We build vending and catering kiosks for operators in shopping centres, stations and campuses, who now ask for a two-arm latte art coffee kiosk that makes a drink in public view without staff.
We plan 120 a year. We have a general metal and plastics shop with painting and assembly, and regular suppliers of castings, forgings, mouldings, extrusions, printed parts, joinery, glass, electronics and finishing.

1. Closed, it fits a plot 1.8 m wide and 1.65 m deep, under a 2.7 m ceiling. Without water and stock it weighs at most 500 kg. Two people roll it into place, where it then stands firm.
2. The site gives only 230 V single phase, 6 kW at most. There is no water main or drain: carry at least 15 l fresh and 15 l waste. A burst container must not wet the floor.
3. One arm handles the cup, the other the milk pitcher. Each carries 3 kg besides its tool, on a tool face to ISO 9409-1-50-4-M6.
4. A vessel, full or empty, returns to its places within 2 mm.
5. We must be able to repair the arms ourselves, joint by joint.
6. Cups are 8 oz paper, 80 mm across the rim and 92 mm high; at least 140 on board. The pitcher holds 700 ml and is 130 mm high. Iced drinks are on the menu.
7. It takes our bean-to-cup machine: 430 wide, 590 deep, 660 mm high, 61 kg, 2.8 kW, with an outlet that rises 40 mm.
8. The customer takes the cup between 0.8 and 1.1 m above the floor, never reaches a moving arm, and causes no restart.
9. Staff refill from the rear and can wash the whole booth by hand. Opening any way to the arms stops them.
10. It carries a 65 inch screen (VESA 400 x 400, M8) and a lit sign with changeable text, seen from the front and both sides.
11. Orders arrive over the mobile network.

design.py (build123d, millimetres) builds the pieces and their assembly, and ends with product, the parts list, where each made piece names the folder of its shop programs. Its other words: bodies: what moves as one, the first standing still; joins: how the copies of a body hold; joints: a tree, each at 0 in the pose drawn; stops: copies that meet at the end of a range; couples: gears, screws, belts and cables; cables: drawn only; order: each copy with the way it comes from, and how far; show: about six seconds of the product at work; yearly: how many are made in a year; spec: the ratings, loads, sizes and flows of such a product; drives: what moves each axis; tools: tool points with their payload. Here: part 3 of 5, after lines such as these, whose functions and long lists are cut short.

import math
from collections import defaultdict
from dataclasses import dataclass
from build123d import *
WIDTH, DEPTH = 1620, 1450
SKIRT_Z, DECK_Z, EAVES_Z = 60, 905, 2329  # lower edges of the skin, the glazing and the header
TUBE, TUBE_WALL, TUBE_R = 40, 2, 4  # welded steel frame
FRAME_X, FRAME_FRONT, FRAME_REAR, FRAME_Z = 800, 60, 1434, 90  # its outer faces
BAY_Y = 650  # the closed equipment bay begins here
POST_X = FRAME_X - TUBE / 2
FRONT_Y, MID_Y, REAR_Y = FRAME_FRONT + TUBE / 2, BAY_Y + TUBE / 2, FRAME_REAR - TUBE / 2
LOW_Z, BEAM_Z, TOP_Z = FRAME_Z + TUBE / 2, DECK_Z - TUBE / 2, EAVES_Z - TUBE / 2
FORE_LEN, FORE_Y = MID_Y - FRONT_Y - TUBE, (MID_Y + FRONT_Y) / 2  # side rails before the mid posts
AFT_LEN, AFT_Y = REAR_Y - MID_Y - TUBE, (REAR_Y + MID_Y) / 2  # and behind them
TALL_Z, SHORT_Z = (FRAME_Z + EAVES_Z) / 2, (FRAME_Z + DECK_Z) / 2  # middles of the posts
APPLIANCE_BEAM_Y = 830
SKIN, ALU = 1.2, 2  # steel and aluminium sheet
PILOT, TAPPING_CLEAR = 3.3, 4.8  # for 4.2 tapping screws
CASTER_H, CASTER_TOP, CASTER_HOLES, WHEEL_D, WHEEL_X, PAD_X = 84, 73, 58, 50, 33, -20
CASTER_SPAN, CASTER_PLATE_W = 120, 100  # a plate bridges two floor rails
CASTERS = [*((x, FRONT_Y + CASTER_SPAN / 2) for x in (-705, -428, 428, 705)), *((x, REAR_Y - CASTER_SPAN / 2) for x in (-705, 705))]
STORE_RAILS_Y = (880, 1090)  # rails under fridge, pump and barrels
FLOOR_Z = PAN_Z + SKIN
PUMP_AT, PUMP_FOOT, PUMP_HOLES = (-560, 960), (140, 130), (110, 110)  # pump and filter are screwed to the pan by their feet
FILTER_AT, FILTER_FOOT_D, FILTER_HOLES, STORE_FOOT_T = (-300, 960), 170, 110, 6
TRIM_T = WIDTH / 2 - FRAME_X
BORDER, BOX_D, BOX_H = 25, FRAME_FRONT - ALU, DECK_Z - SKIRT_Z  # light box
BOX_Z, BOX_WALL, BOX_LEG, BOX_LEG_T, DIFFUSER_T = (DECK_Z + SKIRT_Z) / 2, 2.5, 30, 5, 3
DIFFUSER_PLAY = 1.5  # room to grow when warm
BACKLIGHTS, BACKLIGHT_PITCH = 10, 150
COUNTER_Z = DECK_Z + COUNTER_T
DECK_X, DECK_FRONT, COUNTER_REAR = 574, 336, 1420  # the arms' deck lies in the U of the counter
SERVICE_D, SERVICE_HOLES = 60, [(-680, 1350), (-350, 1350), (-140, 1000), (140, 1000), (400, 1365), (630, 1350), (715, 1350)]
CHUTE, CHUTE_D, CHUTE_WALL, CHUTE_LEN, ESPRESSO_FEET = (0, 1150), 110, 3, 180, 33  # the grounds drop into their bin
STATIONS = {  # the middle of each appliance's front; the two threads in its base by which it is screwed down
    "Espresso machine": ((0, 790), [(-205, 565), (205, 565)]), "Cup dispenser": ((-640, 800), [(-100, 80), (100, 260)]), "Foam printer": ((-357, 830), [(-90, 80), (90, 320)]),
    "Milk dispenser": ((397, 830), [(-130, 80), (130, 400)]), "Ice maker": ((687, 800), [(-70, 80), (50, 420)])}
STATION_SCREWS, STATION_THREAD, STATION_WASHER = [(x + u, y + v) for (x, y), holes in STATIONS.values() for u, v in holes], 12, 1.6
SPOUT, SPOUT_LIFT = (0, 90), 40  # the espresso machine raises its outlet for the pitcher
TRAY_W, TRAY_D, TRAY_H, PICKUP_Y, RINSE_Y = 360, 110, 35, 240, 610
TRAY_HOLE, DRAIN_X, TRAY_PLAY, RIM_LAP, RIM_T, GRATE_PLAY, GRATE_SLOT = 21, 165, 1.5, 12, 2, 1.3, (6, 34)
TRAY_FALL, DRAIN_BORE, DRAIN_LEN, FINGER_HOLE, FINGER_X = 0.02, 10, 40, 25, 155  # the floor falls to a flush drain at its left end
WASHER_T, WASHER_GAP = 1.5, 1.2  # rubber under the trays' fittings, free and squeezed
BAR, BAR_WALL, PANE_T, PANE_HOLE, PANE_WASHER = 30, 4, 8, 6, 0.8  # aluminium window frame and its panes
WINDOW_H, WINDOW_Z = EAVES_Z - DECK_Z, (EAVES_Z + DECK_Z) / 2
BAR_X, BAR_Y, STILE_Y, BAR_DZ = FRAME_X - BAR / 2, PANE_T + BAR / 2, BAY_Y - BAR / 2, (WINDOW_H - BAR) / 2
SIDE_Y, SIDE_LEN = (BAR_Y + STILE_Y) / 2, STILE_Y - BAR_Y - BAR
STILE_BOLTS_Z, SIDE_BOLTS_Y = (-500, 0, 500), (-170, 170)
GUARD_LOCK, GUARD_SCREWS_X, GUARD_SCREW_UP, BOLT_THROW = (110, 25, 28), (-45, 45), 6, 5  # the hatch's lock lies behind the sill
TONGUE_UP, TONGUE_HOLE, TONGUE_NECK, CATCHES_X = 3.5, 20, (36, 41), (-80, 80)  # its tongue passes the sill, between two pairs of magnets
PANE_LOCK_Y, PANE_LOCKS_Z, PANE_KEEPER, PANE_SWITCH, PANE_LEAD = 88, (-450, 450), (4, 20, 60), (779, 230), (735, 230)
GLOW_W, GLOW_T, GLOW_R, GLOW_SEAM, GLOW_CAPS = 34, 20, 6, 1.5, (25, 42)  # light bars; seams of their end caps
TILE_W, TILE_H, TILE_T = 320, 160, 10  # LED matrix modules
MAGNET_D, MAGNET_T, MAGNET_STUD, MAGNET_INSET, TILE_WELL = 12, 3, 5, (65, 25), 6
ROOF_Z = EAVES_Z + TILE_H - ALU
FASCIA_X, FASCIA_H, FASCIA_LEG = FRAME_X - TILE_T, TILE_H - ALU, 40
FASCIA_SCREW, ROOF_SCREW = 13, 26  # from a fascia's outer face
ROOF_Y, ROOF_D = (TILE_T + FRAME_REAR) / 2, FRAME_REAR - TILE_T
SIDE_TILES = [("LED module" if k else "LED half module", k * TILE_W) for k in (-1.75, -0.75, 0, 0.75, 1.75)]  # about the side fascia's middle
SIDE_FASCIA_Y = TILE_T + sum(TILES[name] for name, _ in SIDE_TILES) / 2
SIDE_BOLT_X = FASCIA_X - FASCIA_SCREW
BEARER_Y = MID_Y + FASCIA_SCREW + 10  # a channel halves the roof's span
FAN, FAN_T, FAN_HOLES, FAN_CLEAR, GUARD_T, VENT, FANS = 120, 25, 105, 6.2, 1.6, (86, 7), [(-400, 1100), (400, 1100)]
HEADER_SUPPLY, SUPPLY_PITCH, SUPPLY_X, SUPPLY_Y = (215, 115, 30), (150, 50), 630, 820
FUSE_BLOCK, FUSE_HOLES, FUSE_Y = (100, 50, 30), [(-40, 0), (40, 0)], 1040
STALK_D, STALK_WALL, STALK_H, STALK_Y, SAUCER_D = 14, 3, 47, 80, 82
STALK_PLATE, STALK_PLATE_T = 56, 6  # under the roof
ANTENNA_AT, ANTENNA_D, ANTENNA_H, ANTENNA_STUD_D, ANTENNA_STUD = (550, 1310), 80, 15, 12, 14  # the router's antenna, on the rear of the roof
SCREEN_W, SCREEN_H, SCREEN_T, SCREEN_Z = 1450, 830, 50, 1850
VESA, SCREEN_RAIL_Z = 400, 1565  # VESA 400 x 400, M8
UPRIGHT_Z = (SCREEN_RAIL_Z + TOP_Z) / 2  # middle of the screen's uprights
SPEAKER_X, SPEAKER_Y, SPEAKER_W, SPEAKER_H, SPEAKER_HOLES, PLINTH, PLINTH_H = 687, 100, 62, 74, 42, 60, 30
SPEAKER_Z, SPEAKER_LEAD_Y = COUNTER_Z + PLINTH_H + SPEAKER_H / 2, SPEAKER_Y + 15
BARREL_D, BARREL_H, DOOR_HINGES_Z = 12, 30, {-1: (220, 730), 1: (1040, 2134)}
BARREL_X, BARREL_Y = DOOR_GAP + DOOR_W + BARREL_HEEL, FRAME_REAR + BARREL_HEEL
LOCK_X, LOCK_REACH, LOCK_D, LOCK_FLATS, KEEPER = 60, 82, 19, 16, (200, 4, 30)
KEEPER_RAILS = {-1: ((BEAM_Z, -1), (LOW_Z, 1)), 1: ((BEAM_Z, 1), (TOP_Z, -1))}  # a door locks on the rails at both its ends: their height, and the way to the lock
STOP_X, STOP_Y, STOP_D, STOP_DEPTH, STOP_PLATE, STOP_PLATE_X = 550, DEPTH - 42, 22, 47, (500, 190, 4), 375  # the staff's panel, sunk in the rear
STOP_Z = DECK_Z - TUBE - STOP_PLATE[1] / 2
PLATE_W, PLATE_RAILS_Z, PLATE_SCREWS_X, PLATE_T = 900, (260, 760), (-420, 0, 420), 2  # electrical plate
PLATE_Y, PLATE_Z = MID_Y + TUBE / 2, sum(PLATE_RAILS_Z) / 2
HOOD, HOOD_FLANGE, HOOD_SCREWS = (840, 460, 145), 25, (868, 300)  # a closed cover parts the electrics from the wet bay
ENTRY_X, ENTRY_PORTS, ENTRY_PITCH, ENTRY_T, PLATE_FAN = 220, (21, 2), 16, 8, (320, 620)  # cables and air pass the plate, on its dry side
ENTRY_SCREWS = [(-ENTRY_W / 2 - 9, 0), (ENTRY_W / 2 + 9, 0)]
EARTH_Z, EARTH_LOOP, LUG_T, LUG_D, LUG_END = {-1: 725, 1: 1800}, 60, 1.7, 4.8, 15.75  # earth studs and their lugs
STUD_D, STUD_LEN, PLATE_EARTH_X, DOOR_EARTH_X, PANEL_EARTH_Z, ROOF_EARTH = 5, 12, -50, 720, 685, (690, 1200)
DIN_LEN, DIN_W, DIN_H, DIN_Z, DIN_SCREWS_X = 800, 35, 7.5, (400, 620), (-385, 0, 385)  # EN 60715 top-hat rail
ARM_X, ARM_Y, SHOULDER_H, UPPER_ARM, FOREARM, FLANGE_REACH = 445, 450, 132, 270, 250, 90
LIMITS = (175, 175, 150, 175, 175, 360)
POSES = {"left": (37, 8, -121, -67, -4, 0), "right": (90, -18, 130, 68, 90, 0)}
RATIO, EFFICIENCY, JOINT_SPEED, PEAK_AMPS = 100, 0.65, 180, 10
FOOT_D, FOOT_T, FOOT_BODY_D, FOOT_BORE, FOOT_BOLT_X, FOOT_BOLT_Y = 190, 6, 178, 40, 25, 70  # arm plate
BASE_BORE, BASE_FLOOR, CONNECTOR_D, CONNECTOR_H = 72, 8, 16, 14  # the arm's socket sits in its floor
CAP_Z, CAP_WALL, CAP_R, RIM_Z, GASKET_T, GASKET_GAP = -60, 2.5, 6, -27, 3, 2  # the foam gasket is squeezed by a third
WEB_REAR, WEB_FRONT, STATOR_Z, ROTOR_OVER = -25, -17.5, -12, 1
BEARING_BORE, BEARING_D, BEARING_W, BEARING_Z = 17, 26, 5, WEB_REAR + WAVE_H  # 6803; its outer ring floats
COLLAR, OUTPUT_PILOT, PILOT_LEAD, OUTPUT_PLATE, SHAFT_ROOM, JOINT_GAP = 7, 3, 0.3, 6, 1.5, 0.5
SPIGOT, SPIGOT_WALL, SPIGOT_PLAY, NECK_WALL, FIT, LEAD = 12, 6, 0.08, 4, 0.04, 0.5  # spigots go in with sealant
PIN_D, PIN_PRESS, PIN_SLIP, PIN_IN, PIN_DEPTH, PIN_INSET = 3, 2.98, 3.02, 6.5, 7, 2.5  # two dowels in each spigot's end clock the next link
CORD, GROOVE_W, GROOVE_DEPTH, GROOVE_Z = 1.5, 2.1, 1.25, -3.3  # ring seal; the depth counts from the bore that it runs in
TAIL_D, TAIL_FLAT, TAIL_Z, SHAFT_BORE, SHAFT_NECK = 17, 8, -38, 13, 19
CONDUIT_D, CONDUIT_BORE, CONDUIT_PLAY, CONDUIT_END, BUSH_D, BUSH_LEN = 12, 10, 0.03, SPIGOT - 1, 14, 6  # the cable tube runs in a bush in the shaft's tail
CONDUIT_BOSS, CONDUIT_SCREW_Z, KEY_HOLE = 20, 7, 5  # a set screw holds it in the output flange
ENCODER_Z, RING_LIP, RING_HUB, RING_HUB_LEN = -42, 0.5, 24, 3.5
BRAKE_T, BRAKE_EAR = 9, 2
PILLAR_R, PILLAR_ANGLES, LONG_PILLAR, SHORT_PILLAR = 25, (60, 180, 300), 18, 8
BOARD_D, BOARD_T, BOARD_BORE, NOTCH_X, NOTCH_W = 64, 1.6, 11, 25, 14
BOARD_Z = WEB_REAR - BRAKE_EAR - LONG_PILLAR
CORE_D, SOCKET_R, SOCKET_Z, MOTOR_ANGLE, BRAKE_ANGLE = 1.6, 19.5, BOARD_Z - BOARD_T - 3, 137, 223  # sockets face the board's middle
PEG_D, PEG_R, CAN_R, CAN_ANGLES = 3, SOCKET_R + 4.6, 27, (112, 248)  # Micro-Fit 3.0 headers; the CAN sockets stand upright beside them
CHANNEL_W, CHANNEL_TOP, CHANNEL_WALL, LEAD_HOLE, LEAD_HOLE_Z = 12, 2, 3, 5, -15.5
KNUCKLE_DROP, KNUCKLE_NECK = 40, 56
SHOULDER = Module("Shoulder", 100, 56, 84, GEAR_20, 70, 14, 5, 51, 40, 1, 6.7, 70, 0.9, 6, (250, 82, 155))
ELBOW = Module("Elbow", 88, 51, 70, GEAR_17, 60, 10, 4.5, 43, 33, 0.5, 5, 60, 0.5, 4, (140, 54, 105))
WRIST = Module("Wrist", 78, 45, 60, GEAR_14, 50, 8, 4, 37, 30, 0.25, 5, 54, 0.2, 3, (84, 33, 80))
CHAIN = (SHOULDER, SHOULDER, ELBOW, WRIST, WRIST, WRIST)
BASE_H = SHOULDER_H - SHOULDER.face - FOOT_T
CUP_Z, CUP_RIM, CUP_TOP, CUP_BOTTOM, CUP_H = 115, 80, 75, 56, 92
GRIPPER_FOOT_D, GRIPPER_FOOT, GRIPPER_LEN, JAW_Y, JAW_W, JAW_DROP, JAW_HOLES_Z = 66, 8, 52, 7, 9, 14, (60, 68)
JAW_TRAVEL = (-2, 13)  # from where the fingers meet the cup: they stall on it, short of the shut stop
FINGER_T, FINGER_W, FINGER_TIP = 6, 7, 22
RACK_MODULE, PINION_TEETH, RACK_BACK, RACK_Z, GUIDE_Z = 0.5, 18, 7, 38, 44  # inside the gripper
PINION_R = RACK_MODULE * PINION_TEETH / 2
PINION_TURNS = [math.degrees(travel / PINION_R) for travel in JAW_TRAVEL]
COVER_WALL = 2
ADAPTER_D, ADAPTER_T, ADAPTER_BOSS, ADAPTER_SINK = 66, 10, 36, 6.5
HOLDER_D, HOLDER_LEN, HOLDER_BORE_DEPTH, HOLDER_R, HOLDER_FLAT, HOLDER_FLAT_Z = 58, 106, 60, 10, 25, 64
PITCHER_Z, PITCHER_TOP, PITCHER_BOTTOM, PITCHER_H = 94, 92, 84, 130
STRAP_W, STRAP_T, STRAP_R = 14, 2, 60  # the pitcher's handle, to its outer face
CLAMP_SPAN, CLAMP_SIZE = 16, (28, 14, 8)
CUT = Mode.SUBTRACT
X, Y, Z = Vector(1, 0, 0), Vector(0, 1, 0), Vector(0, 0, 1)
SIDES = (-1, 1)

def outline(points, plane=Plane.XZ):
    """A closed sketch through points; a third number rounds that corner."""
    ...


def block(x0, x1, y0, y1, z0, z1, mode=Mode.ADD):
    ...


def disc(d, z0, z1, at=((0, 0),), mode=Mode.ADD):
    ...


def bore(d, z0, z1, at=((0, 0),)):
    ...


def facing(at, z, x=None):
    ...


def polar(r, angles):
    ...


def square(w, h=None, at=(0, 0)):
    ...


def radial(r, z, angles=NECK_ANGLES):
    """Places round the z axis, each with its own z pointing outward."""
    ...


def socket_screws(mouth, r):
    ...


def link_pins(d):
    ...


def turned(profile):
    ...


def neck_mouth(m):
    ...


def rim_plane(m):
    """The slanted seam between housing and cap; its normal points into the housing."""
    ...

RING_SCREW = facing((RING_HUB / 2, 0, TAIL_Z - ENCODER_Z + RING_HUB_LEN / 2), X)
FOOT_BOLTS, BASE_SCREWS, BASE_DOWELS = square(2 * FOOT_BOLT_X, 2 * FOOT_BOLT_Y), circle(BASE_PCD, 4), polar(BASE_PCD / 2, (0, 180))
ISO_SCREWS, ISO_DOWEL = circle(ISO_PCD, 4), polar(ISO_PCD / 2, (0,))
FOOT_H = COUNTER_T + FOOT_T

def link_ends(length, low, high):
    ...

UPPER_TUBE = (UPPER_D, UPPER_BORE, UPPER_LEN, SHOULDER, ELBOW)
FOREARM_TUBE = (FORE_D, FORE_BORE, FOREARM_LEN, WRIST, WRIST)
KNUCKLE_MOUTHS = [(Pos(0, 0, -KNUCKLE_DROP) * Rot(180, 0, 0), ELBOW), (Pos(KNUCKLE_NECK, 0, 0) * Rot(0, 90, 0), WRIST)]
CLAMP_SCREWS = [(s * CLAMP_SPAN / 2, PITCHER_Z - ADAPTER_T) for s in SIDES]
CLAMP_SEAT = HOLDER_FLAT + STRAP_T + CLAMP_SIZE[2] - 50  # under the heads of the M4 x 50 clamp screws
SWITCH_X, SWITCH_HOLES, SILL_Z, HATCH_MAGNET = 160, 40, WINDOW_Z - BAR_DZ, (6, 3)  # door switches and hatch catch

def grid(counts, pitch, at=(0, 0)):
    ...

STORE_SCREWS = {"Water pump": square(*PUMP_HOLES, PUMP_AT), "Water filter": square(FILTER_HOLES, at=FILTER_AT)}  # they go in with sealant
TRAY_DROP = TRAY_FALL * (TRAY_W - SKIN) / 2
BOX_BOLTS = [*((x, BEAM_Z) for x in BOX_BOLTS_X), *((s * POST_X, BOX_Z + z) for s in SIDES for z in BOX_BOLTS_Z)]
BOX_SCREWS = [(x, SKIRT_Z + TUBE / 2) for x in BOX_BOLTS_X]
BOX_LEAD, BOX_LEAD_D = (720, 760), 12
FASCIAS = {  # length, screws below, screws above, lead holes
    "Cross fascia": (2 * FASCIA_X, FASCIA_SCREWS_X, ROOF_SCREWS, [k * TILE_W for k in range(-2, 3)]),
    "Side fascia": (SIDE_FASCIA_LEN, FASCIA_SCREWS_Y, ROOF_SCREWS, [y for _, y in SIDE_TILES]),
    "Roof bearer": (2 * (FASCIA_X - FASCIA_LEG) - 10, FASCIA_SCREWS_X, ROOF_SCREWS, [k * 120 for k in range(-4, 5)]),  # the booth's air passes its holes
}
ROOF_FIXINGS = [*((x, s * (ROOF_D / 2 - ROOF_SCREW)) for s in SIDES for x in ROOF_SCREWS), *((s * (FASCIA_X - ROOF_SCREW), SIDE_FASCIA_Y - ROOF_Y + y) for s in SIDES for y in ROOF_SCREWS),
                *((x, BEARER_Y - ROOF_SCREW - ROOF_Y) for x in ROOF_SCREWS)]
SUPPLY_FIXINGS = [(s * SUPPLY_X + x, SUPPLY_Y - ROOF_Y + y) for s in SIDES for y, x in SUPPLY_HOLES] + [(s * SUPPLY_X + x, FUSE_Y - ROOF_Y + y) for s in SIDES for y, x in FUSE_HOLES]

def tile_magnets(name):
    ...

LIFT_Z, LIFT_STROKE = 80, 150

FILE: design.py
def make_door_switch():
    with BuildPart() as switch:
        block(-28, 28, -10, 24, -6, 0)
        block(-14, 14, -10, 24, -16, 0)
        bore(TAPPING_CLEAR, -6, 0, [(s * SWITCH_HOLES / 2, 0) for s in SIDES])
    return switch.part


def make_fan_frame():
    """It blows out past its struts, at z = 0."""
    with BuildPart() as frame:
        with BuildSketch(Plane.XY, Plane.XY.offset(FAN_T - 4)):
            RectangleRounded(FAN, FAN, 6.3)
        extrude(amount=4)
        disc(FAN - 0.4, 0, FAN_T)
        bore(115.6, 0, FAN_T)
        bore(4.3, 0, FAN_T, square(FAN_HOLES))
        disc(42, 0, 3.4)
        block(-58.3, 58.3, -2.2, 2.2, 0, 3.4)
        block(-2.2, 2.2, -58.3, 58.3, 0, 3.4)
    return frame.part


def make_fan_rotor():
    low, high, tip = 3.8, FAN_T - 0.5, 56.3
    with BuildPart() as blade:
        for r, lean in ((20.4, 48), (tip + 2, 28)):
            across_flow, with_flow = polar(1, [lean])[0]
            half = 9.35 / with_flow
            with BuildSketch(Plane((r, 0, (low + high) / 2), (0, across_flow, with_flow), X)):
                with BuildLine():
                    ThreePointArc((-half, 0), (0, 0.14 * half + 1.3), (half, 0))
                    ThreePointArc((half, 0), (0, 0.14 * half), (-half, 0))
                make_face()
        loft()
        disc(2 * tip, low, high, mode=Mode.INTERSECT)
    with BuildPart() as rotor:
        disc(42, low, high)
        fillet(rotor.edges().group_by(Axis.Z)[-1], 1.7)
        with PolarLocations(0, 7):
            add(blade.part)
    return rotor.part


def make_fan_guard():
    with BuildPart() as guard:
        with BuildSketch():
            for r in range(56, 8, -7):
                Circle(r + GUARD_T / 2)
                Circle(r - GUARD_T / 2, mode=CUT)
            for s in SIDES:
                Rectangle(FAN_HOLES * math.sqrt(2), GUARD_T, rotation=45 * s)
        extrude(amount=GUARD_T)
        disc(FAN_CLEAR + 2 * GUARD_T, 0, GUARD_T, square(FAN_HOLES))
        bore(FAN_CLEAR, 0, GUARD_T, square(FAN_HOLES))
    return guard.part


def make_din_rail(length, screws):
    half = [(13.5, 0), (13.5, DIN_H - 1), (DIN_W / 2, DIN_H - 1), (DIN_W / 2, DIN_H), (12.5, DIN_H), (12.5, 1)]
    with BuildPart() as rail:
        extrude(outline(half + [(-y, z) for y, z in reversed(half)], Plane.YZ), length / 2, both=True)
        bore(TAPPING_CLEAR, 0, 1, screws)
    return rail.part


DIN_UNITS = {  # as sold, width, height, depth, grams, copies, rail (the third is in the breaker box)
    "Leakage breaker": ("earth leakage breaker 230 V 40 A 30 mA with DIN rail clip", 36, 85, 70, 200, 1, 2),
    "Branch breakers": ("bank of six circuit breakers 230 V 6 to 16 A with DIN rail clip", 108, 85, 70, 660, 1, 2),
    "Terminal strip": ("terminal strip 16-way 32 A with earth terminals and DIN rail clip", 100, 50, 58, 200, 1, 1),
    "Fuse terminals": ("bank of twelve fuse terminals 24 V, 2 to 5 A, with DIN rail clip", 74, 72, 58, 220, 1, 1),
    "Safety relay": ("configurable safety relay 24 V with eight two-channel inputs, instant and delayed outputs and DIN rail clip", 45, 100, 110, 180, 1, 1),
    "Contactor": ("contactor 2-pole 48 V DC 25 A, 24 V coil, with mirror contact and DIN rail clip", 45, 78, 90, 450, 2, 1),
    "PLC": ("PLC 24 V with 12 relay outputs, Modbus and DIN rail clip", 120, 90, 70, 400, 1, 1),
    "Router": ("4G Ethernet router 24 V with SMA socket and DIN rail clip", 40, 100, 85, 250, 1, 1),
    "Computer": ("fanless computer 24 V 60 W with media player, LED sender, amplifier and DIN rail clip", 80, 150, 120, 1400, 1, 1),
    "Supply 48 V": ("power supply 230 V to 48 V 10 A 480 W, 15 A peak, with DIN rail clip", 86, 125, 128, 1500, 2, 0),
    "Supply 24 V": ("power supply 230 V to 24 V 20 A 480 W with DIN rail clip", 86, 125, 126, 1500, 1, 0),
    "Arm controller": ("arm controller 48 V 15 A with 24 V logic supply, two-channel stop inputs, safe standstill output, soft start, brake chopper, CAN, Ethernet and DIN rail clip", 150, 130, 90, 1300, 2, 0),
}


def make_din_unit(name):
    _, w, h, d, *_ = DIN_UNITS[name]
    with BuildPart() as case:
        block(-w / 2, w / 2, -h / 2, h / 2, 4, DIN_H + d)
        block(-w, w, -DIN_W / 2, DIN_W / 2, DIN_H - 1, DIN_H, CUT)  # the clip round the rail's lips
        block(-w, w, -15.5, 15.5, 4, DIN_H, CUT)
        for s in SIDES:
            block(-w, w, s * (h / 2 - 14), s * h, DIN_H + d - 18, DIN_H + d, CUT)  # terminal ledges
    return case.part


SCREWS = {  # standard, diameter, length; those in the arms' metal parts and the casters are set in thread locker
    "Reducer screw": ("ISO4762", 3, 16), "Output screw M3": ("ISO4762", 3, 10), "Output screw M4": ("ISO4762", 4, 10), "Finger screw": ("ISO4762", 3, 12),
    "Shoulder hub screw": ("ISO4762", 3, 30), "Elbow hub screw": ("ISO4762", 3, 18), "Wrist hub screw": ("ISO4762", 3, 16), "Tube set screw": ("ISO4026", 3, 4), "Ring set screw": ("ISO4026", 2, 4),
    "Appliance screw": ("ISO4762", 6, 25), "Hatch switch screw": ("ISO4762", 4, 30), "Hinge screw": ("ISO7380", 4, 8), "Tongue screw": ("ISO7380", 4, 12),
    "Neck screw": ("ISO10642", 4, 10), "Long neck screw": ("ISO10642", 4, 16), "Button screw M3": ("ISO7380", 3, 8), "Base screw": ("ISO4762", 6, 30),
    "Gripper screw": ("ISO4762", 6, 16), "Cap screw M6": ("ISO4762", 6, 12), "Clamp screw": ("ISO4762", 4, 50), "Bolt M8": ("ISO4762", 8, 50),
    "Light box screw": ("ISO4762", 5, 10), "Pane screw": ("ISO7380", 4, 16), "Saucer screw": ("ISO4762", 6, 65), "Sealing screw": ("ISO7380", 3, 8),
    "Tapping screw": ("TAPPING", 4.2, 13), "Speaker screw": ("TAPPING", 2.9, 9.5), "Fan screw": ("TAPPING", 5.5, 13), "Supply screw": ("ISO7380", 4, 5),
}
CAP_HEADS = {3: 5.5, 4: 7, 5: 8.5, 6: 10, 8: 13}


def make_screw(name):
    standard, d, length = SCREWS[name]
    r, cap = d / 2, CAP_HEADS.get(d, 0) / 2
    head = {"ISO4762": [(r, 0), (cap, 0), (cap, d)], "ISO4026": [(r, 0)], "ISO10642": [(r, -0.62 * d), (1.12 * d, 0)],
            "ISO7380": [(r, 0), (0.95 * d, 0), (0.9 * d, 0.2 * d), (0.45 * d, 0.55 * d)], "TAPPING": [(r, 0), (0.95 * d, 0), (0.95 * d, 0.45 * d), (0.6 * d, 0.8 * d)]}[standard]
    top = head[-1][1]
    with BuildPart() as screw:
        revolve(outline([(0, -length), (r, -length), *head, (0, top)]), Axis.Z)
        with BuildSketch(Plane.XY.offset(top)):
            RegularPolygon((0.45 if standard == "ISO4762" else 0.3) * d, 6)
        extrude(amount=-0.4 * d, mode=CUT)
    return screw.part


def make_standoff(length):
    with BuildPart() as standoff:
        with BuildSketch():
            RegularPolygon(2.75, 6, major_radius=False)
        extrude(amount=length)
        disc(3, -6, 0)
        bore(3, length - 6.5, length)
    return standoff.part


def make_round(d, length):
    return turned([(0, 0), (d / 2, 0), (d / 2, length - 0.2), (d / 2 - 0.2, length), (0, length)])


def make_dowel(d, length):
    return turned([(0, 0), (0.4 * d, 0), (d / 2, d / 10), (d / 2, length - d / 10), (0.4 * d, length), (0, length)])


# ---------------------------------------------------------------- where each copy goes, and in which order
PLACES, BODIES = defaultdict(list), defaultdict(list, frame=[])
JOINS, JOINTS, COUPLES, DRIVES, STOPS, TOOLS, CABLES, ORDER = [], [], [], [], [], [], [], []
EARTHS, TERMINALS = {}, {}


def point(place, *p):
    return (place * Pos(*p)).position


def heading(place, way=Z):
    return point(place, *way) - place.position


def copy_at(piece, place, body):
    PLACES[piece].append(place)
    BODIES[body].append(f"{piece}-{len(PLACES[piece])}")
    return BODIES[body][-1]


def put(steps, piece, places, way, travel=200, body="frame", **joins):
    """One step of the order: copies that come from one way. A keyword names a join and the copies that it goes to."""
    names = [copy_at(piece, p, body) for p in (places if isinstance(places, list) else [places])]
    steps.append({"put": names, **({"path": way} if isinstance(way, list) else {"from": way, "travel": travel})})
    JOINS.extend([name, other, kind] for kind, others in joins.items() for other in ([others] if isinstance(others, str) else others) for name in names)
    return names if isinstance(places, list) else names[0]


def put_unit(steps, parts, place, way, travel=200):
    """The parts of one bought unit, each on its body."""
    names = [copy_at(piece, place, body) for piece, body in parts.items()]
    steps.append({"put": names, "from": way, "travel": travel})
    return names


def put_group(steps, name, aside, way, travel=200):
    steps += [{"group": name, "steps": aside}, {"put": ["@" + name], "from": way, "travel": travel}]


def fasten(steps, screw, places, body="frame", approach=(), deep=0):
    """Screws, one step for each way that they go in; approach leads on from there to the outside."""
    ways = defaultdict(list)
    for place in places:
        ways[tuple(round(v, 6) for v in heading(place))].append(place)
    for way, alike in ways.items():
        travel = SCREWS[screw][2] + 10 + deep
        put(steps, screw, alike, [Vector(way) * travel, *approach] if approach else way, travel, body)


def on(place, points, z=0, flip=False):
    return [place * Pos(x, y, z) * Rot(180 * flip, 0, 0) for x, y in points]


def hinge(name, carrier, moves, at, axis, **more):
    JOINTS.append({"name": name, "type": "hinge", "on": carrier, "moves": moves, "at": at, "axis": axis, **more})


def cable(d, corners, finish="black rubber"):
    """A lead or hose along (body, point) corners, each rounded to over three diameters where the legs allow."""
    points = [Vector(p) for _, p in corners]
    ways = [(b - a).normalized() for a, b in zip(points, points[1:])]
    backs = [0, *(3.2 * d * math.tan(math.radians(a.get_angle(b)) / 2) for a, b in zip(ways, ways[1:])), 0]
    room = [min(1, 0.98 * (b - a).length / max(p + q, 0.01)) for a, b, p, q in zip(points, points[1:], backs, backs[1:])]
    through = [[corners[0][0], points[0], ways[0]]]
    for k in range(1, len(points) - 1):
        back = backs[k] * min(room[k - 1], room[k])
        if back > 0.1:
            through.append([corners[k][0], points[k] - ways[k - 1] * back, ways[k - 1]])
        through.append([corners[k][0], points[k] + ways[k] * back, ways[k]])
    CABLES.append({"d": d, "finish": finish, "through": [*through, [corners[-1][0], points[-1], ways[-1]]]})


def along(body, place, *points):
    return [(body, point(place, *p)) for p in points]


def fixed_cable(d, *points, finish="black rubber"):
    cable(d, along("frame", Pos(), *points), finish)


def twin_lead(apart, *points):
    for s in SIDES:
        fixed_cable(1.6, *(Vector(p) + apart * 0.8 * s for p in points), finish="white plastic")


# An arm's trunk: 48 V and 0 V in 0.75 mm2 PTFE wire on a 2-way plug, and the CAN pair on a small one. One after the other they pass the cable tubes
CORES = {-CORE_D: "red plastic", 0: "black plastic", CORE_D: "grey plastic"}


def can_plug(side):
    """The back of a CAN plug, and the bend behind it."""
    x, y = polar(CAN_R, [side * CAN_ANGLES[0]])[0]
    return [(x, y, SOCKET_Z - 1.3), (x, y, SOCKET_Z - 6.5)]


def bore_lead(m, at, body, output, aside):
    """From the board's socket through the cable tube to the output's spigot."""
    start = can_plug(-1) if aside > 0 else [(aside, -SOCKET_R, SOCKET_Z)]
    return along(body, at, *start, (aside, 0, start[-1][2]), (aside, 0, WEB_REAR)) + along(output, at, (aside, 0, m.face + SPIGOT - 2))


def neck_lead(m, at, body, aside):
    """From the board's other socket past the stator to the middle of the neck."""
    x, y = m.channel_x + 2.2, aside + CORE_D / 2
    start = can_plug(1) if aside > 0 else [(aside, SOCKET_R, SOCKET_Z)]
    return along(body, at, *start, (6 + aside, y, SOCKET_Z - 3), (x, y, SOCKET_Z - 3), (x, y, 0))


def slack_loop(body, place, r, first, last, aside):
    """A spare turn of a lead beside the z axis, from one height to another."""
    corners = [(0, 0), (r, 0), (r, r), (-r, r), (-r, 0), (0, 0)]
    return along(body, place * Pos(Vector(1, 1, 1) * 0.6 * aside), *((x, y, first + (last - first) * k / 5) for k, (x, y) in enumerate(corners)))


def put_pins(steps, end, m, onto, body, piece="Link dowel"):
    put(steps, piece, on(end, link_pins(m.socket), -PIN_IN), heading(end), 30, body, press=onto)

def build_module(name, m, at, body, output, limits, inverted):
    """A joint, built on the bench. Its housing is on body; if inverted, the output stands still and the housing turns."""
    steps, drive, shaft_steps, flange_steps, tube_steps, board_steps = [], [], [], [], [], []
    out, rotor_body, size = heading(at), name + " rotor", m.name + " "
    pillars, seat, face = polar(PILLAR_R, PILLAR_ANGLES), at * Pos(0, 0, m.seat), at * Pos(0, 0, m.face)
    housing = put(steps, size + "housing", at, out, body=body)
    stator = put(steps, size + "stator", at * Pos(0, 0, STATOR_Z), out, body=body, glue=housing)

    shaft = put(shaft_steps, size + "rotor shaft", at, out, body=rotor_body)
    rotor = put(shaft_steps, size + "rotor", at * Pos(0, 0, STATOR_Z), -out, body=rotor_body, glue=shaft)
    put(shaft_steps, "Tube bush", at * Pos(0, 0, TAIL_Z), -out, body=rotor_body, press=shaft)
    _, flexspline, generator = put_unit(drive, {size + "reducer case": body, size + "reducer output": output, size + "wave generator": rotor_body}, seat, out)
    PLACES[size + "reducer output"][-1] = limits["output"] * Pos(0, 0, m.seat)
    put_group(drive, name + " shaft", shaft_steps, -out)
    fasten(drive, size + "hub screw", on(at, m.gear.input_holes, STATOR_Z - ROTOR_OVER, True), rotor_body)
    put_group(steps, name + " drive", drive, out)
    fasten(steps, "Reducer screw", on(seat, m.gear.flange_holes, m.gear.t), body)
    inner, _ = put_unit(steps, {"Bearing inner ring": rotor_body, "Bearing outer ring": body}, at * Pos(0, 0, BEARING_Z), -out)
    JOINS.append([inner, shaft, "press"])  # the reducer's shaft is backed at its open end

    face = limits["output"] * Pos(0, 0, m.face)
    flange = put(flange_steps, size + "output flange", face, out, body=output)
    put_pins(flange_steps, face * Pos(0, 0, SPIGOT), m, flange, output, limits["dowel"])
    put(flange_steps, size + "seal", face * Pos(0, 0, GROOVE_Z), -out, body=output)
    put_group(steps, name + " flange", flange_steps, out)
    fasten(steps, f"Output screw M{m.gear.out_m}", on(face, m.gear.output_holes, OUTPUT_PILOT - COLLAR + OUTPUT_PLATE), output)

    rings = at * Pos(0, 0, ENCODER_Z)
    put(steps, "Wave washer", at * Pos(0, 0, WEB_REAR), -out, body=body)
    put_unit(steps, {size + "brake": body, size + "brake disc": rotor_body}, at * Pos(0, 0, WEB_REAR), -out)
    put(steps, "Long standoff", on(at, pillars, WEB_REAR - BRAKE_EAR, True), -out, body=body)
    put(steps, "Motor encoder ring", rings, -out, body=rotor_body)
    fasten(steps, "Ring set screw", [rings * RING_SCREW], rotor_body)
    tube = put(tube_steps, size + "cable tube", rings * Pos(0, 0, RING_LIP), out, body=output)
    put(tube_steps, "Output encoder ring", rings, -out, body=output, glue=tube)
    put_group(steps, name + " tube", tube_steps, -out)
    fasten(steps, "Tube set screw", [face * facing(((CONDUIT_BOSS - CONDUIT_PLAY) / 2, 0, CONDUIT_SCREW_Z), X)], output, deep=m.r)
    board_place = at * Pos(0, 0, BOARD_Z) * Rot(180, 0, 0)
    board = put(board_steps, "Driver board", board_place, out, body=body)
    put(board_steps, "Encoder head", at * Pos(0, 0, BOARD_Z), out, body=body, solder=board)
    put_group(steps, name + " board", board_steps, -out)
    put(steps, "Short standoff", on(at, pillars, BOARD_Z - BOARD_T, True), -out, body=body)

    hinge(name, *((output, body, at.position, -out) if inverted else (body, output, at.position, out)), range=limits["range"])
    hinge(rotor_body, body, rotor_body, at.position, out)
    COUPLES.append({"follows": rotor_body, "drive": name, "ratio": -RATIO, "between": [generator, flexspline], "unit": True})
    DRIVES.append({"joint": name, "by": [stator, rotor], "rated": m.gear.rated, "peak": m.peak, "speed": JOINT_SPEED, "brake": True})
    x = m.channel_x + 2.2
    for k, colour in ((-1, "red"), (0, "yellow"), (1, "black")):
        y, pin = 1.4 * k, (*polar(SOCKET_R, [-MOTOR_ANGLE - 9 * k])[0], SOCKET_Z)
        cable(1.3, along(body, at, (m.stator / 2 - 2, y, LEAD_HOLE_Z), (x, y, LEAD_HOLE_Z), (x, y - 3.7, SOCKET_Z - 5), (0, y - 3.7, SOCKET_Z - 5), pin), colour + " plastic")
    for k, colour in ((-1, "red"), (1, "black")):
        y, pin = 4 + 0.55 * k, (*polar(SOCKET_R, [-BRAKE_ANGLE - 1.5 * k])[0], SOCKET_Z + 1.5)
        cable(1, along(body, at, (m.brake / 2 - 1, y, WEB_REAR - BRAKE_T), (m.brake / 2 + 0.5, y, SOCKET_Z - 6), (0, y, SOCKET_Z - 6), pin), colour + " plastic")
    return steps


def close_module(steps, m, at, body):
    rim = rim_plane(m)
    put(steps, m.name + " gasket", at * Location(rim.offset(-(GASKET_T + GASKET_GAP) / 2)), -heading(at), 40, body)
    put(steps, m.name + " cap", at, -heading(at), 40, body)
    fasten(steps, "Sealing screw", on(at, polar(PILLAR_R, PILLAR_ANGLES), CAP_Z + CAP_WALL, True), body)


def build_arm(side, x):
    """Returns the arm's steps, the place of its tool flange's face and the leads that come out there."""
    q, steps = POSES[side], []
    links = ["frame", *(f"{side} {link}" for link in ("shoulder", "upper arm", "forearm", "wrist 1", "wrist 2", "hand"))]
    base = Pos(x, ARM_Y, COUNTER_Z + FOOT_T)
    on_neck = lambda m: Pos(0, 0, m.face + m.neck) * Rot(0, 90, 0)
    out1 = Pos(x, ARM_Y, COUNTER_Z + SHOULDER_H) * Rot(180, 0, 0)
    at1 = out1 * Rot(0, 0, -q[0])
    out2 = at1 * Pos(SHOULDER.neck + SHOULDER.face, 0, 0) * Rot(0, -90, 0)
    at2 = out2 * Rot(0, 0, 180 + q[1])
    at3 = at2 * Pos(UPPER_ARM, 0, 0) * Rot(0, 0, 180)
    out3 = at3 * Rot(0, 0, 180 + q[2])
    knuckle = out3 * Pos(0, 0, ELBOW.face + KNUCKLE_DROP)
    at4 = knuckle * Pos(FOREARM, 0, 0) * Rot(0, 180, 0)
    out4 = at4 * Rot(0, 0, 180 - q[3])
    at5 = out4 * on_neck(WRIST)
    out5 = at5 * Rot(0, 0, 180 - q[4])
    at6 = out5 * on_neck(WRIST)
    out6 = at6 * Rot(0, 0, q[5])
    ats, outs, turns = (at1, at2, at3, at4, at5, at6), (out1, out2, out3, out4, out5, out6), (q[0], -q[1], q[2], -q[3], -q[4], q[5])
    carriers, outputs = [links[k] for k in (1, 2, 2, 3, 4, 5)], [links[k] for k in (0, 1, 3, 4, 5, 6)]

    def module(k, way):
        name = f"{side} J{k + 1}"
        limits = {"output": outs[k], "range": [-LIMITS[k] - turns[k], LIMITS[k] - turns[k]], "dowel": "Long link dowel" if k == 5 else "Link dowel"}
        put_group(steps, name, build_module(name, CHAIN[k], ats[k], carriers[k], outputs[k], limits, k < 2), way)

    def neck_screws(k):
        fasten(steps, "Neck screw", socket_screws(ats[k] * neck_mouth(CHAIN[k]), CHAIN[k].neck_r), carriers[k])

    def put_link(piece, sizes, place, body):
        aside = []
        tube = put(aside, piece, place, heading(place), body=body)
        for end, m in link_ends(*sizes[2:]):
            put_pins(aside, place * end, m, tube, body)
        put_group(steps, tube + " with dowels", aside, heading(place))

    put(steps, "Arm base", base, Z)
    put(steps, "Base connector", base * Rot(180, 0, 0), -Z)
    module(0, Z)
    fasten(steps, "Neck screw", socket_screws(base * Pos(0, 0, BASE_H), SHOULDER.neck_r))
    module(1, heading(at1, X))
    neck_screws(0)
    put_link("Upper arm tube", UPPER_TUBE, at2 * neck_mouth(SHOULDER), links[2])
    neck_screws(1)
    module(2, heading(at2, X))
    neck_screws(2)
    put(steps, "Forearm knuckle", knuckle, heading(at3), body=links[3])
    put_link("Forearm tube", FOREARM_TUBE, knuckle * KNUCKLE_MOUTHS[1][0], links[3])
    for mouth, m in KNUCKLE_MOUTHS:
        fasten(steps, "Neck screw", socket_screws(knuckle * mouth, m.neck_r), links[3])
    for k in (3, 4, 5):
        module(k, heading(ats[k], -X))
        neck_screws(k)
    nose, tool = out6 * Pos(0, 0, WRIST.face), out6 * Pos(0, 0, FLANGE_REACH)
    flange = put(steps, "Tool flange", nose, heading(nose), body=links[6])
    fasten(steps, "Long neck screw", socket_screws(nose * Rot(180, 0, 0), WRIST.r), links[6])
    put(steps, "Dowel", on(tool, ISO_DOWEL, -9), heading(tool), body=links[6], press=flange)
    TOOLS.append({"on": flange, "at": tool.position, "payload_kg": 3})
    for m, at, body in zip(CHAIN, ats, carriers):
        close_module(steps, m, at, body)

    tool_leads = {}
    for aside, colour in CORES.items():
        bores = [bore_lead(*joint, aside) for joint in zip(CHAIN, ats, carriers, outputs)]
        necks = [neck_lead(*joint, aside) for joint in zip(CHAIN, ats, carriers)]
        spare = slack_loop("frame", base, 22, BASE_H - 22, BASE_FLOOR + 12, aside) + along("frame", base, (0.6 * aside, 0.6 * aside, BASE_FLOOR))
        for lead in (bores[0] + spare, necks[0] + bores[1][::-1], necks[1] + necks[2][::-1],
                     bores[2] + along(links[3], knuckle, (0, aside, 0)) + necks[3][::-1], bores[3] + necks[4][::-1], bores[4] + necks[5][::-1]):
            cable(CORE_D, lead, colour)
        tool_leads[colour] = bores[5] + slack_loop(links[6], nose, 16, SPIGOT + 5, SPIGOT + 10, aside) + along(links[6], tool, (0.6 * aside, 0.6 * aside, 0))
    return steps, tool, tool_leads


def build_cup_tool(steps, tool, leads):
    out, down, hand, jaws = heading(tool), heading(tool, -X), "left hand", {-1: "left jaw 1", 1: "left jaw 2"}
    gripper, pinion, *racks = put_unit(steps, {"Gripper": hand, "Gripper pinion": "left grip", "First jaw": jaws[-1], "Second jaw": jaws[1]}, tool, out, 100)
    fasten(steps, "Gripper screw", on(tool, ISO_SCREWS, GRIPPER_FOOT), hand)
    put(steps, "Gripper cover", tool, out, body=hand)
    fasten(steps, "Button screw M3", [tool * p for p in radial(GRIPPER_FOOT_D / 2 + COVER_WALL, GRIPPER_FOOT / 2, (90, 270))], hand)
    for s in SIDES:
        put(steps, "Cup finger", tool * facing((-JAW_DROP - FINGER_T * (s < 0), 0, 0), -s * X, Z), down, body=jaws[s])
        fasten(steps, "Finger screw", [tool * facing((-JAW_DROP - FINGER_T, s * JAW_Y, z), -X) for z in JAW_HOLES_Z], jaws[s])
        JOINTS.append({"name": jaws[s], "type": "slide", "on": hand, "moves": jaws[s], "at": point(tool, 0, s * JAW_Y, GRIPPER_LEN - 4), "axis": heading(tool, s * Y), "range": JAW_TRAVEL})
    hinge("left grip", hand, "left grip", point(tool, 0, 0, RACK_Z - 5), out, range=PINION_TURNS)
    DRIVES.append({"joint": "left grip", "by": [gripper, pinion], "rated": 0.36, "peak": 0.36, "speed": 720})
    COUPLES.extend({"follows": jaws[s], "drive": "left grip", "ratio": math.radians(PINION_R), "between": [rack, pinion]} for s, rack in zip(SIDES, racks))
    put(steps, "Cup", tool * facing((-JAW_DROP, 0, CUP_Z), X), -down, body=hand)
    for colour, lead in leads.items():
        cable(CORE_D, lead, colour)


def build_pitcher_tool(steps, tool, _):
    out, aside, hand, holder = heading(tool), heading(tool, Y), "right hand", tool * Pos(0, 0, ADAPTER_T)
    put(steps, "Pitcher adapter", tool, out, body=hand)
    fasten(steps, "Cap screw M6", on(tool, ISO_SCREWS, ADAPTER_T - ADAPTER_SINK), hand)
    put(steps, "Pitcher holder", holder, out, body=hand)
    fasten(steps, "Long neck screw", socket_screws(holder * Rot(180, 0, 0), HOLDER_D / 2), hand)
    put(steps, "Pitcher", tool * facing((0, HOLDER_FLAT + STRAP_R, PITCHER_Z), X, -Z), aside, body=hand)
    put(steps, "Pitcher clamp", tool * facing((0, HOLDER_FLAT + STRAP_T + CLAMP_SIZE[2] / 2, PITCHER_Z), Y, X), out, body=hand)
    fasten(steps, "Clamp screw", [holder * facing((x, CLAMP_SEAT, z), -Y) for x, z in CLAMP_SCREWS], hand)


def across(y, z):
    return facing((0, y, z), X, Y)


def front_face(y, z, x=0):
    """A sheet in the plane y, its thickness toward the front and its own y up."""
    return facing((x, y, z), -Y, X)


def side_face(s, t, y, z):
    return facing((FRAME_X if s > 0 else -FRAME_X - t, y, z), X, Y)


def build_frame(steps):
    """The weldment. Returns the rails that carry the counter."""
    hands = dict(zip(SIDES, ("Left", "Right")))
    posts = {"Mid": [put(steps, hands[s] + " mid post", facing((s * POST_X, MID_Y, TALL_Z), Z, s * X), Z) for s in SIDES],
             "Front": put(steps, "Front post", [Pos(s * POST_X, FRONT_Y, SHORT_Z) for s in SIDES], Z),
             "Rear": put(steps, "Rear post", [facing((s * POST_X, REAR_Y, TALL_Z), Z, s * X) for s in SIDES], Z)}
    rails = defaultdict(list)
    for k, s in enumerate(SIDES):
        for piece, y, z, end in (("Fore rail", FORE_Y, LOW_Z, "Front"), (hands[s] + " sill rail", FORE_Y, BEAM_Z, "Front"),
                                 ("Aft rail", AFT_Y, LOW_Z, "Rear"), ("Aft rail", AFT_Y, BEAM_Z, "Rear"), ("Top side rail", AFT_Y, TOP_Z, "Rear")):
            rails[y, z].append(put(steps, piece, facing((s * POST_X, y, z), Y, s * X), s * X, weld=[posts["Mid"][k], posts[end][k]]))
    cross = {}
    for piece, y, z, ends, way in (
            ("Floor rail", MID_Y, LOW_Z, posts["Mid"], -Z), *(("Plate rail", MID_Y, z, posts["Mid"], Y) for z in PLATE_RAILS_Z),
            ("Cross rail", MID_Y, SCREEN_RAIL_Z, posts["Mid"], -Y), ("Top mid rail", MID_Y, TOP_Z, posts["Mid"], Z),
            ("Cross rail", FRONT_Y, LOW_Z, posts["Front"], -Z), ("Front rail", FRONT_Y, BEAM_Z, posts["Front"], Z),
            ("Cross rail", REAR_Y, LOW_Z, posts["Rear"], -Z), ("Cross rail", REAR_Y, BEAM_Z, posts["Rear"], Y), ("Top rear rail", REAR_Y, TOP_Z, posts["Rear"], Z),
            ("Cross rail", FRONT_Y + CASTER_SPAN, LOW_Z, rails[FORE_Y, LOW_Z], -Z), ("Cross rail", REAR_Y - CASTER_SPAN, LOW_Z, rails[AFT_Y, LOW_Z], -Z),
            *(("Floor rail", y, LOW_Z, rails[AFT_Y, LOW_Z], -Z) for y in STORE_RAILS_Y),
            *(("Arm beam", ARM_Y + s * FOOT_BOLT_Y, BEAM_Z, rails[FORE_Y, BEAM_Z], Z) for s in SIDES), ("Cross rail", APPLIANCE_BEAM_Y, BEAM_Z, rails[AFT_Y, BEAM_Z], Z)):
        cross[y, z] = put(steps, piece, across(y, z), way, weld=ends)
    for s in SIDES:
        upright = put(steps, "Screen upright", Pos(s * VESA / 2, MID_Y, UPRIGHT_Z), -Y, weld=[cross[MID_Y, SCREEN_RAIL_Z], cross[MID_Y, TOP_Z]])
        put(steps, "Crush sleeve", [facing((s * VESA / 2, BAY_Y + TUBE, SCREEN_Z + k * VESA / 2), -Y) for k in SIDES], Y, 50, weld=upright)
        y = ARM_Y + s * FOOT_BOLT_Y
        put(steps, "Crush sleeve", [Pos(i * ARM_X + j * FOOT_BOLT_X, y, DECK_Z - TUBE) for i in SIDES for j in SIDES], -Z, 50, weld=cross[y, BEAM_Z])
    for x, y in CASTERS:
        put(steps, "Caster plate", Pos(x, y, CASTER_H), -Z, weld=[cross[y + s * CASTER_SPAN / 2, LOW_Z] for s in SIDES])
    for z, way in (*KEEPER_RAILS[-1], *KEEPER_RAILS[1]):
        put(steps, "Lock keeper", front_face(FRAME_REAR, z + way * (TUBE + KEEPER[2]) / 2), Y, weld=cross[REAR_Y, z])
    put(steps, "Stop plate", front_face(STOP_Y, STOP_Z, STOP_PLATE_X), Y, weld=cross[REAR_Y, BEAM_Z])
    for s, mid, post in zip(SIDES, posts["Mid"], posts["Rear"]):
        put(steps, "Door hinge pin", [Pos(s * BARREL_X, BARREL_Y, z) for level in SIDES for z in DOOR_HINGES_Z[level]], Y, weld=post)
        put_earth(steps, ("mid post", s), mid, (s * (FRAME_X - TUBE), MID_Y, PANEL_EARTH_Z), -s * X)
        for level in SIDES:
            put_earth(steps, ("rear post", s, level), post, (s * (FRAME_X - TUBE), REAR_Y, EARTH_Z[level]), -s * X)
    for x, y in CASTERS:
        place = Pos(x, y, 0) * Rot(0, 0, 180 * (x < 0))
        put_unit(steps, dict.fromkeys(("Caster", "Caster wheel", "Caster foot"), "frame"), place, -Z)
        fasten(steps, "Cap screw M6", on(place, square(CASTER_HOLES), CASTER_H - 4, True))
    return {y: rail for (y, z), rail in cross.items() if z == BEAM_Z}


def put_fitting(steps, piece, nut, place, sheet=SKIN, sealed=False):
    if sealed:
        put(steps, "Sealing washer", place * Pos(0, 0, (WASHER_GAP - WASHER_T) / 2), heading(place), 80)
    put(steps, piece, place * Pos(0, 0, WASHER_GAP * sealed), heading(place), 80)
    put(steps, nut, place * Pos(0, 0, -sheet), -heading(place), 60)


def put_earth(steps, key, onto, at, out, lead=-Z, sheet=0, body="frame"):
    """A stud, clinched into a sheet or welded to a tube, on a spot that is kept bare; with the lug and nut of its earth wire."""
    place = facing(at, out, lead)
    if sheet:
        put(steps, "Clinch stud", place * Pos(0, 0, -sheet), -out, 20, body, press=onto)
    else:
        put(steps, "Weld stud", place, out, 20, body, weld=onto)
        place = place * Pos(0, 0, 1)
    put(steps, "Earth lug", place, out, 20, body)
    put(steps, "Earth nut", place * Pos(0, 0, LUG_T), out, 20, body)
    EARTHS[key] = along(body, place, (LUG_END, 0, LUG_D / 2), (LUG_END + EARTH_LOOP, 0, LUG_D / 2))


def put_fan(steps, name, place, sheet):
    """On the face of a sheet, through which it is screwed."""
    put_unit(steps, {"Fan frame": "frame", "Fan rotor": name}, place, heading(place))
    put(steps, "Fan guard", place * Pos(0, 0, FAN_T), heading(place))
    fasten(steps, "Fan screw", on(place, square(FAN_HOLES), FAN_T + GUARD_T) + on(place, square(FAN_HOLES), -sheet, True))
    hinge(name, "frame", name, point(place, 0, 0, FAN_T / 2), -heading(place))


def fill_rail(steps, rail, place, number, x, gap):
    """Notes, for each unit, the middle of its upper and its lower terminals."""
    for piece, (_, w, h, _, _, count, level) in DIN_UNITS.items():
        for _ in range(count * (level == number)):
            name = put(steps, piece, place * Pos(x + w / 2, 0, 0), -X, DIN_LEN + 100, clamp=rail)
            TERMINALS[name] = [point(place, x + w / 2, s * h / 2, 25) for s in (1, -1)]
            x += w + gap


def build_electrics(steps):
    aside, face, entry = [], facing((0, PLATE_Y + PLATE_T, PLATE_Z), Y, -X), front_face(PLATE_Y, PLATE_Z, ENTRY_X)
    sheet = put(aside, "Electrical plate", front_face(PLATE_Y + PLATE_T, PLATE_Z), Y)
    put_earth(aside, "plate", sheet, (PLATE_EARTH_X, PLATE_Y + PLATE_T, EARTH_Z[-1]), Y, X, PLATE_T)
    put_fan(aside, "cabinet fan", front_face(PLATE_Y, PLATE_FAN[1], PLATE_FAN[0]), PLATE_T)
    put(aside, "Cable entry", entry, -Y)
    fasten(aside, "Tapping screw", on(entry, ENTRY_SCREWS, ENTRY_T))
    for k, (z, start, gap) in enumerate(zip(DIN_Z, (DIN_SCREWS_X[0] + 12, FAN / 2 + 10 - PLATE_FAN[0]), (35, 6))):
        place = face * Pos(0, z - PLATE_Z, 0)
        rail = put(aside, "DIN rail", place, Y)
        fasten(aside, "Tapping screw", on(place, [(x, 0) for x in DIN_SCREWS_X], 1))
        fill_rail(aside, rail, place, k, start, gap)
    put_group(steps, "electrics", aside, Y)
    steps[-1] = {"put": steps[-1]["put"], "path": [150 * Y, -WIDTH * X]}
    fasten(steps, "Tapping screw", [facing((x, PLATE_Y + PLATE_T, z), Y) for x in PLATE_SCREWS_X for z in PLATE_RAILS_Z])
    put(steps, "Electrical cover", front_face(PLATE_Y + PLATE_T + HOOD[2], PLATE_Z), [200 * Y, -90 * Z, DEPTH * Y])
    fasten(steps, "Tapping screw", on(face, square(*HOOD_SCREWS), SKIN))


def build_counter(steps, beams):
    """Counter, deck, trays and chute are bedded in silicone, which also fills the gaps between them and round the arm plates."""
    counter = put(steps, "Counter", Pos(0, 0, DECK_Z), [(0, 0, 40), (0, -DEPTH, 0)], glue=list(beams.values()))
    deck = put(steps, "Deck", Pos(0, 0, DECK_Z), [(0, 0, 40), (0, -DEPTH, 0)], glue=[rail for y, rail in beams.items() if y > DECK_FRONT])
    for y, top, fitting in ((PICKUP_Y, counter, "Cup sensor"), (RINSE_Y, deck, "Rinser")):
        aside, floor = [], Pos(0, y, COUNTER_Z) * Rot(0, -math.degrees(math.atan(TRAY_FALL)), 0) * Pos(0, 0, -TRAY_H)
        pan = put(aside, "Tray pan", floor, Z)
        ends = [put(aside, "Tray end", floor * facing((s * (TRAY_W / 2 - SKIN), 0, -(1 + s) * TRAY_DROP), s * X, s * Y), s * X, weld=pan) for s in SIDES]
        put(aside, "Tray rim", Pos(0, y, COUNTER_Z), Z, weld=[pan, *ends], glue=top)
        put_fitting(aside, fitting, "Back nut M20", floor * Pos(0, 0, SKIN), sealed=True)
        put(aside, "Drain", floor * Pos(-DRAIN_X, 0, 0), -Z, weld=pan)
        put_group(steps, fitting + " tray", aside, Z)
        put(steps, "Tray grate", Pos(0, y, COUNTER_Z + RIM_T) * Rot(180, 0, 0), Z, rests=pan)
    put(steps, "Grounds chute", Pos(*CHUTE, COUNTER_Z + ESPRESSO_FEET - 2 - CHUTE_LEN), Z, glue=deck)
    for x, y in SERVICE_HOLES:
        put(steps, "Service collar", Pos(x, y, DECK_Z), Z, glue=counter if abs(x) > DECK_X else deck)


def build_arms(steps):
    for s, side, build_tool in ((-1, "left", build_cup_tool), (1, "right", build_pitcher_tool)):
        foot = Pos(s * ARM_X, ARM_Y, DECK_Z)
        aside = []
        arm_plate = put(aside, "Arm plate", foot, Z)
        put(aside, "Dowel", on(foot, BASE_DOWELS, FOOT_H - 9), Z, press=arm_plate)
        put_group(steps, side + " arm plate", aside, Z)
        fasten(steps, "Bolt M8", on(foot, FOOT_BOLTS, -TUBE, True))
        aside, tool, leads = build_arm(side, s * ARM_X)
        build_tool(aside, tool, leads)
        put_group(steps, side + " arm", aside, Z, 40)
        steps[-1] = {"put": steps[-1]["put"], "path": [(0, 0, 40), (s * 60, 0, 0), (0, -900, 0)]}
        fasten(steps, "Base screw", on(foot, BASE_SCREWS, 0, True), approach=[-50 * Z, s * 500 * X])


APPLIANCES = {"Ice maker": {"Ice maker lid": "frame", "Ice drip tray": "frame"}, "Cup dispenser": {}, "Milk dispenser": {},  # their further parts
              "Espresso machine": {"Espresso display": "frame", "Espresso spout": "spout"}, "Foam printer": {"Printer lift": "cup lift"}}
STORES = [("Water pump", *PUMP_AT), ("Water filter", *FILTER_AT), ("Barrel", -580, 1230), ("Barrel", -290, 1230), ("Grounds bin", 0, 1150), ("Fridge", 400, 880)]


def build_appliances(steps):
    for name, parts in APPLIANCES.items():
        x, y = STATIONS[name][0]
        names = put_unit(steps, {name: "frame", **parts}, Pos(x, y, COUNTER_Z), Z, 1600)
        if name != "Foam printer":
            steps[-1] = {"put": names, "path": [(0, 0, 40), (-0.1 * x, 0, 0), (0, 800, 0)] if x else [(0, 0, 40), (0, 800, 0)]}
    for s in SIDES:
        washers, way_in = on(Pos(0, 0, DECK_Z), [(x, y) for x, y in STATION_SCREWS if s * x > 0], flip=True), [-50 * Z, s * WIDTH * X]
        put(steps, "Appliance washer", washers, way_in)
        fasten(steps, "Appliance screw", [p * Pos(0, 0, STATION_WASHER) for p in washers], approach=way_in)
    for joint, name, moving, at, stroke, newtons, speed in (("cup lift", "Foam printer", "Printer lift", (0, 210, LIFT_Z), LIFT_STROKE, 50, 80),
                                                            ("spout", "Espresso machine", "Espresso spout", (*SPOUT, 355), SPOUT_LIFT, 20, 50)):
        JOINTS.append({"name": joint, "type": "slide", "on": "frame", "moves": joint, "at": Vector(*STATIONS[name][0], COUNTER_Z) + at, "axis": Z, "range": [0, stroke]})
        DRIVES.append({"joint": joint, "by": [name + "-1", moving + "-1"], "rated": newtons, "peak": newtons, "speed": speed})
    for piece, x, y in STORES:
        screws = STORE_SCREWS.get(piece, [])
        put(steps, piece, Pos(x, y, FLOOR_Z), [KEEPER[2] * Z, 800 * Y], rests=[] if screws else "Floor pan-1")
        fasten(steps, "Tapping screw", on(Pos(0, 0, FLOOR_Z), screws, STORE_FOOT_T), approach=[400 * Z, 800 * Y])
    screen = front_face(BAY_Y, SCREEN_Z)
    put_unit(steps, {"Screen": "frame", "Screen glass": "frame"}, screen, -Y, 800)
    fasten(steps, "Bolt M8", on(screen, square(VESA), -TUBE, True))


def build_light_box(steps):
    aside = []
    pan = put(aside, "Back pan", front_face(FRAME_FRONT, BOX_Z), -Y)
    put_fitting(aside, "Lead gland", "Back nut M12", facing((BOX_LEAD[0], FRAME_FRONT, BOX_LEAD[1]), Y), ALU)
    put(aside, "Backlight", [Pos(x, BOX_D - 3, BOX_Z) for x, _ in grid((BACKLIGHTS, 1), (BACKLIGHT_PITCH, 0))], -Y, glue=pan)
    sill = put(aside, "Light box rail", facing((0, 0, SKIRT_Z), -X, Z), -Y)
    fasten(aside, "Light box screw", [facing((x, FRAME_FRONT, z), Y) for x, z in BOX_SCREWS])
    stiles = put(aside, "Light box stile", [facing((s * FRAME_X, 0, BOX_Z), -s * Z, -s * X) for s in SIDES], -Y, glue=sill)
    put(aside, "Diffuser", front_face(BOX_WALL + DIFFUSER_T, BOX_Z - DIFFUSER_PLAY / 2), Z, BOX_H + 20, glue=sill)  # by silicone at its middle, so that it can grow both ways
    put(aside, "Light box rail", facing((0, 0, DECK_Z), X, -Z), Z, glue=stiles)
    put_group(steps, "light box", aside, -Y)
    fasten(steps, "Light box screw", [facing((x, FRAME_FRONT + TUBE_WALL, z), Y) for x, z in BOX_BOLTS], approach=[-50 * Z, WIDTH * X], deep=TUBE)
    for s, stile in zip(SIDES, stiles):
        put(steps, "Corner trim", Pos(s * (FRAME_X + TRIM_T / 2), FRAME_FRONT / 2, BOX_Z), s * X, glue=stile)


GLOW_X, GLOW_Z, POST_GLOW, POST_GLOW_Z, HEAD_GLOW, SIDE_GLOW = FRAME_X - BAR - GLOW_W / 2, EAVES_Z - BAR - GLOW_W / 2, 1284, 1617, 1440, 540


def build_window(steps):
    aside, heads = [], []
    posts = put(aside, "Window post", [facing((s * BAR_X, BAR_Y, WINDOW_Z), Z, X if s > 0 else -Y) for s in SIDES], Z)
    put(aside, "Window sill", across(BAR_Y, WINDOW_Z - BAR_DZ), -Y, weld=posts)
    head = put(aside, "Window head", across(BAR_Y, WINDOW_Z + BAR_DZ), -Y, weld=posts)
    stiles = []
    for s, post in zip(SIDES, posts):
        ends = [put(aside, piece, facing((s * BAR_X, SIDE_Y, WINDOW_Z + z), s * Y, s * X), Y, weld=post) for piece, z in (("Door sill" if s > 0 else "Side sill", -BAR_DZ), ("Side head", BAR_DZ))]
        stiles.append(put(aside, "Door stile" if s > 0 else "Window stile", facing((s * BAR_X, STILE_Y, WINDOW_Z), s * Z, s * X), Y, weld=ends))
        heads.append(ends[1])
    put(aside, "Pane keeper", [Pos(FRAME_X + PANE_T - 20 + PANE_KEEPER[0] / 2, BAR_Y + (BAR + PANE_KEEPER[1]) / 2, WINDOW_Z + z) for z in PANE_LOCKS_Z], X, weld=posts[1])
    put(aside, "Head light", facing((0, BAR_Y, GLOW_Z), X, -Z), -Y, glue=head)
    for k, s in enumerate(SIDES):
        put(aside, "Side light", facing((s * BAR_X, SIDE_Y, GLOW_Z), Y, -Z), s * X, glue=heads[k])
        for y, upright in ((BAR_Y, posts[k]), (STILE_Y, stiles[k])):
            put(aside, "Post light", facing((s * GLOW_X, y, POST_GLOW_Z), Z, -s * X), -s * X, glue=upright)
    lock = Pos(0, BAR_Y + BAR / 2, SILL_Z)
    solenoid = put_unit(aside, {"Hatch switch": "frame", "Hatch bolt": "hatch bolt"}, lock, Y)
    fasten(aside, "Hatch switch screw", [lock * facing((x, GUARD_LOCK[1], GUARD_SCREW_UP), Y) for x in GUARD_SCREWS_X])
    JOINTS.append({"name": "hatch bolt", "type": "slide", "on": "frame", "moves": "hatch bolt", "at": point(lock, 15, sum(TONGUE_NECK) / 2 - BAR, TONGUE_UP), "axis": X, "range": [0, BOLT_THROW]})
    DRIVES.append({"joint": "hatch bolt", "by": solenoid, "rated": 5, "peak": 5, "speed": 100})
    put_group(steps, "window", aside, Z, 1600)
    for s in SIDES:
        fasten(steps, "Tapping screw", [facing((s * BAR_X, BAY_Y + TUBE_WALL, WINDOW_Z + z), Y) for z in STILE_BOLTS_Z], approach=[s * WIDTH * X], deep=TUBE)
    fasten(steps, "Tapping screw", [facing((s * SIDE_BOLT_X, SIDE_Y + y, DECK_Z - TUBE_WALL), -Z) for s in SIDES for y in SIDE_BOLTS_Y], deep=TUBE)

def build_header(steps):
    z, tile_z = EAVES_Z + FASCIA_H / 2, EAVES_Z + TILE_H / 2
    fascias = []
    for piece, at, inward in (("Cross fascia", (0, TILE_T, z), Y), ("Cross fascia", (0, FRAME_REAR, z), -Y), *(("Side fascia", (s * FASCIA_X, SIDE_FASCIA_Y, z), -s * X) for s in SIDES),
                              ("Roof bearer", (0, BEARER_Y, z), -Y)):
        place = facing(at, inward, Z.cross(inward))
        fascias.append(put(steps, piece, place, Z))
        fasten(steps, "Tapping screw", [place * facing((x, SKIN - FASCIA_H / 2, FASCIA_SCREW), Y) for x in FASCIAS[piece][1]])
    tiles = [("LED module", front_face(TILE_T, tile_z, k * TILE_W), fascias[0]) for k in range(-2, 3)]
    for s, fascia in zip(SIDES, fascias[2:4]):
        tiles += [(piece, facing((s * FASCIA_X, SIDE_FASCIA_Y + y, tile_z), s * X, Y), fascia) for piece, y in SIDE_TILES]
    for piece, place, fascia in tiles:
        put(steps, "Grommet", Pos(0, 0, z - tile_z) * place * Rot(180, 0, 0), heading(place), 20)
        aside = []
        tile = put(aside, piece, place, heading(place))
        put(aside, "Pot magnet", on(place, tile_magnets(piece), MAGNET_T, True), -heading(place), 20, magnet=fascia)
        put_group(steps, tile + " with magnets", aside, heading(place))
    aside, roof = [], Pos(0, ROOF_Y, ROOF_Z)
    sheet = put(aside, "Roof", roof, Z)
    put_earth(aside, "roof", sheet, (*ROOF_EARTH, ROOF_Z), -Z, Y, ALU)
    put(aside, "Supply 5 V", [facing((s * SUPPLY_X, SUPPLY_Y, ROOF_Z), -Z, Y) for s in SIDES], -Z)
    put(aside, "Header fuses", [facing((s * SUPPLY_X, FUSE_Y, ROOF_Z), -Z, Y) for s in SIDES], -Z)
    fasten(aside, "Supply screw", on(roof, SUPPLY_FIXINGS, ALU))
    for k, (x, y) in enumerate(FANS):
        put_fan(aside, f"fan {k + 1}", facing((x, y, ROOF_Z), -Z, X), ALU)
    put_fitting(aside, "Antenna", "Back nut M12", Pos(*ANTENNA_AT, ROOF_Z + ALU), ALU)
    put(aside, "Stalk plate", Pos(0, STALK_Y, ROOF_Z - STALK_PLATE_T), -Z)
    fasten(aside, "Saucer screw", [facing((0, STALK_Y, ROOF_Z - STALK_PLATE_T), -Z)])
    put(aside, "Roof stalk", Pos(0, STALK_Y, ROOF_Z + ALU), Z)
    put(aside, "Roof saucer", Pos(0, STALK_Y, ROOF_Z + ALU + STALK_H), Z)
    put_group(steps, "roof", aside, Z)
    fasten(steps, "Tapping screw", on(roof, ROOF_FIXINGS, ALU))


def build_speakers(steps):
    for s in SIDES:
        aside, place = [], front_face(SPEAKER_Y - PLINTH / 2, SPEAKER_Z, s * SPEAKER_X)
        plinth = put(aside, "Speaker plinth", Pos(s * SPEAKER_X, SPEAKER_Y, COUNTER_Z), Z, glue="Counter-1")
        put(aside, "Speaker box", place, Z, glue=plinth)
        put(aside, "Speaker", place, -Y)
        fasten(aside, "Speaker screw", on(place, square(SPEAKER_HOLES), 1.5))
        put_group(steps, f"speaker {s}", aside, Z)


def screw_pane(steps, places):
    put(steps, "Pane washer", places, heading(places[0]), 20)
    fasten(steps, "Pane screw", [p * Pos(0, 0, PANE_WASHER) for p in places])


def put_door_switch(steps, place, way):
    put(steps, "Door switch", place, way)
    fasten(steps, "Tapping screw", on(place, [(s * SWITCH_HOLES / 2, 0) for s in SIDES], -6, True))
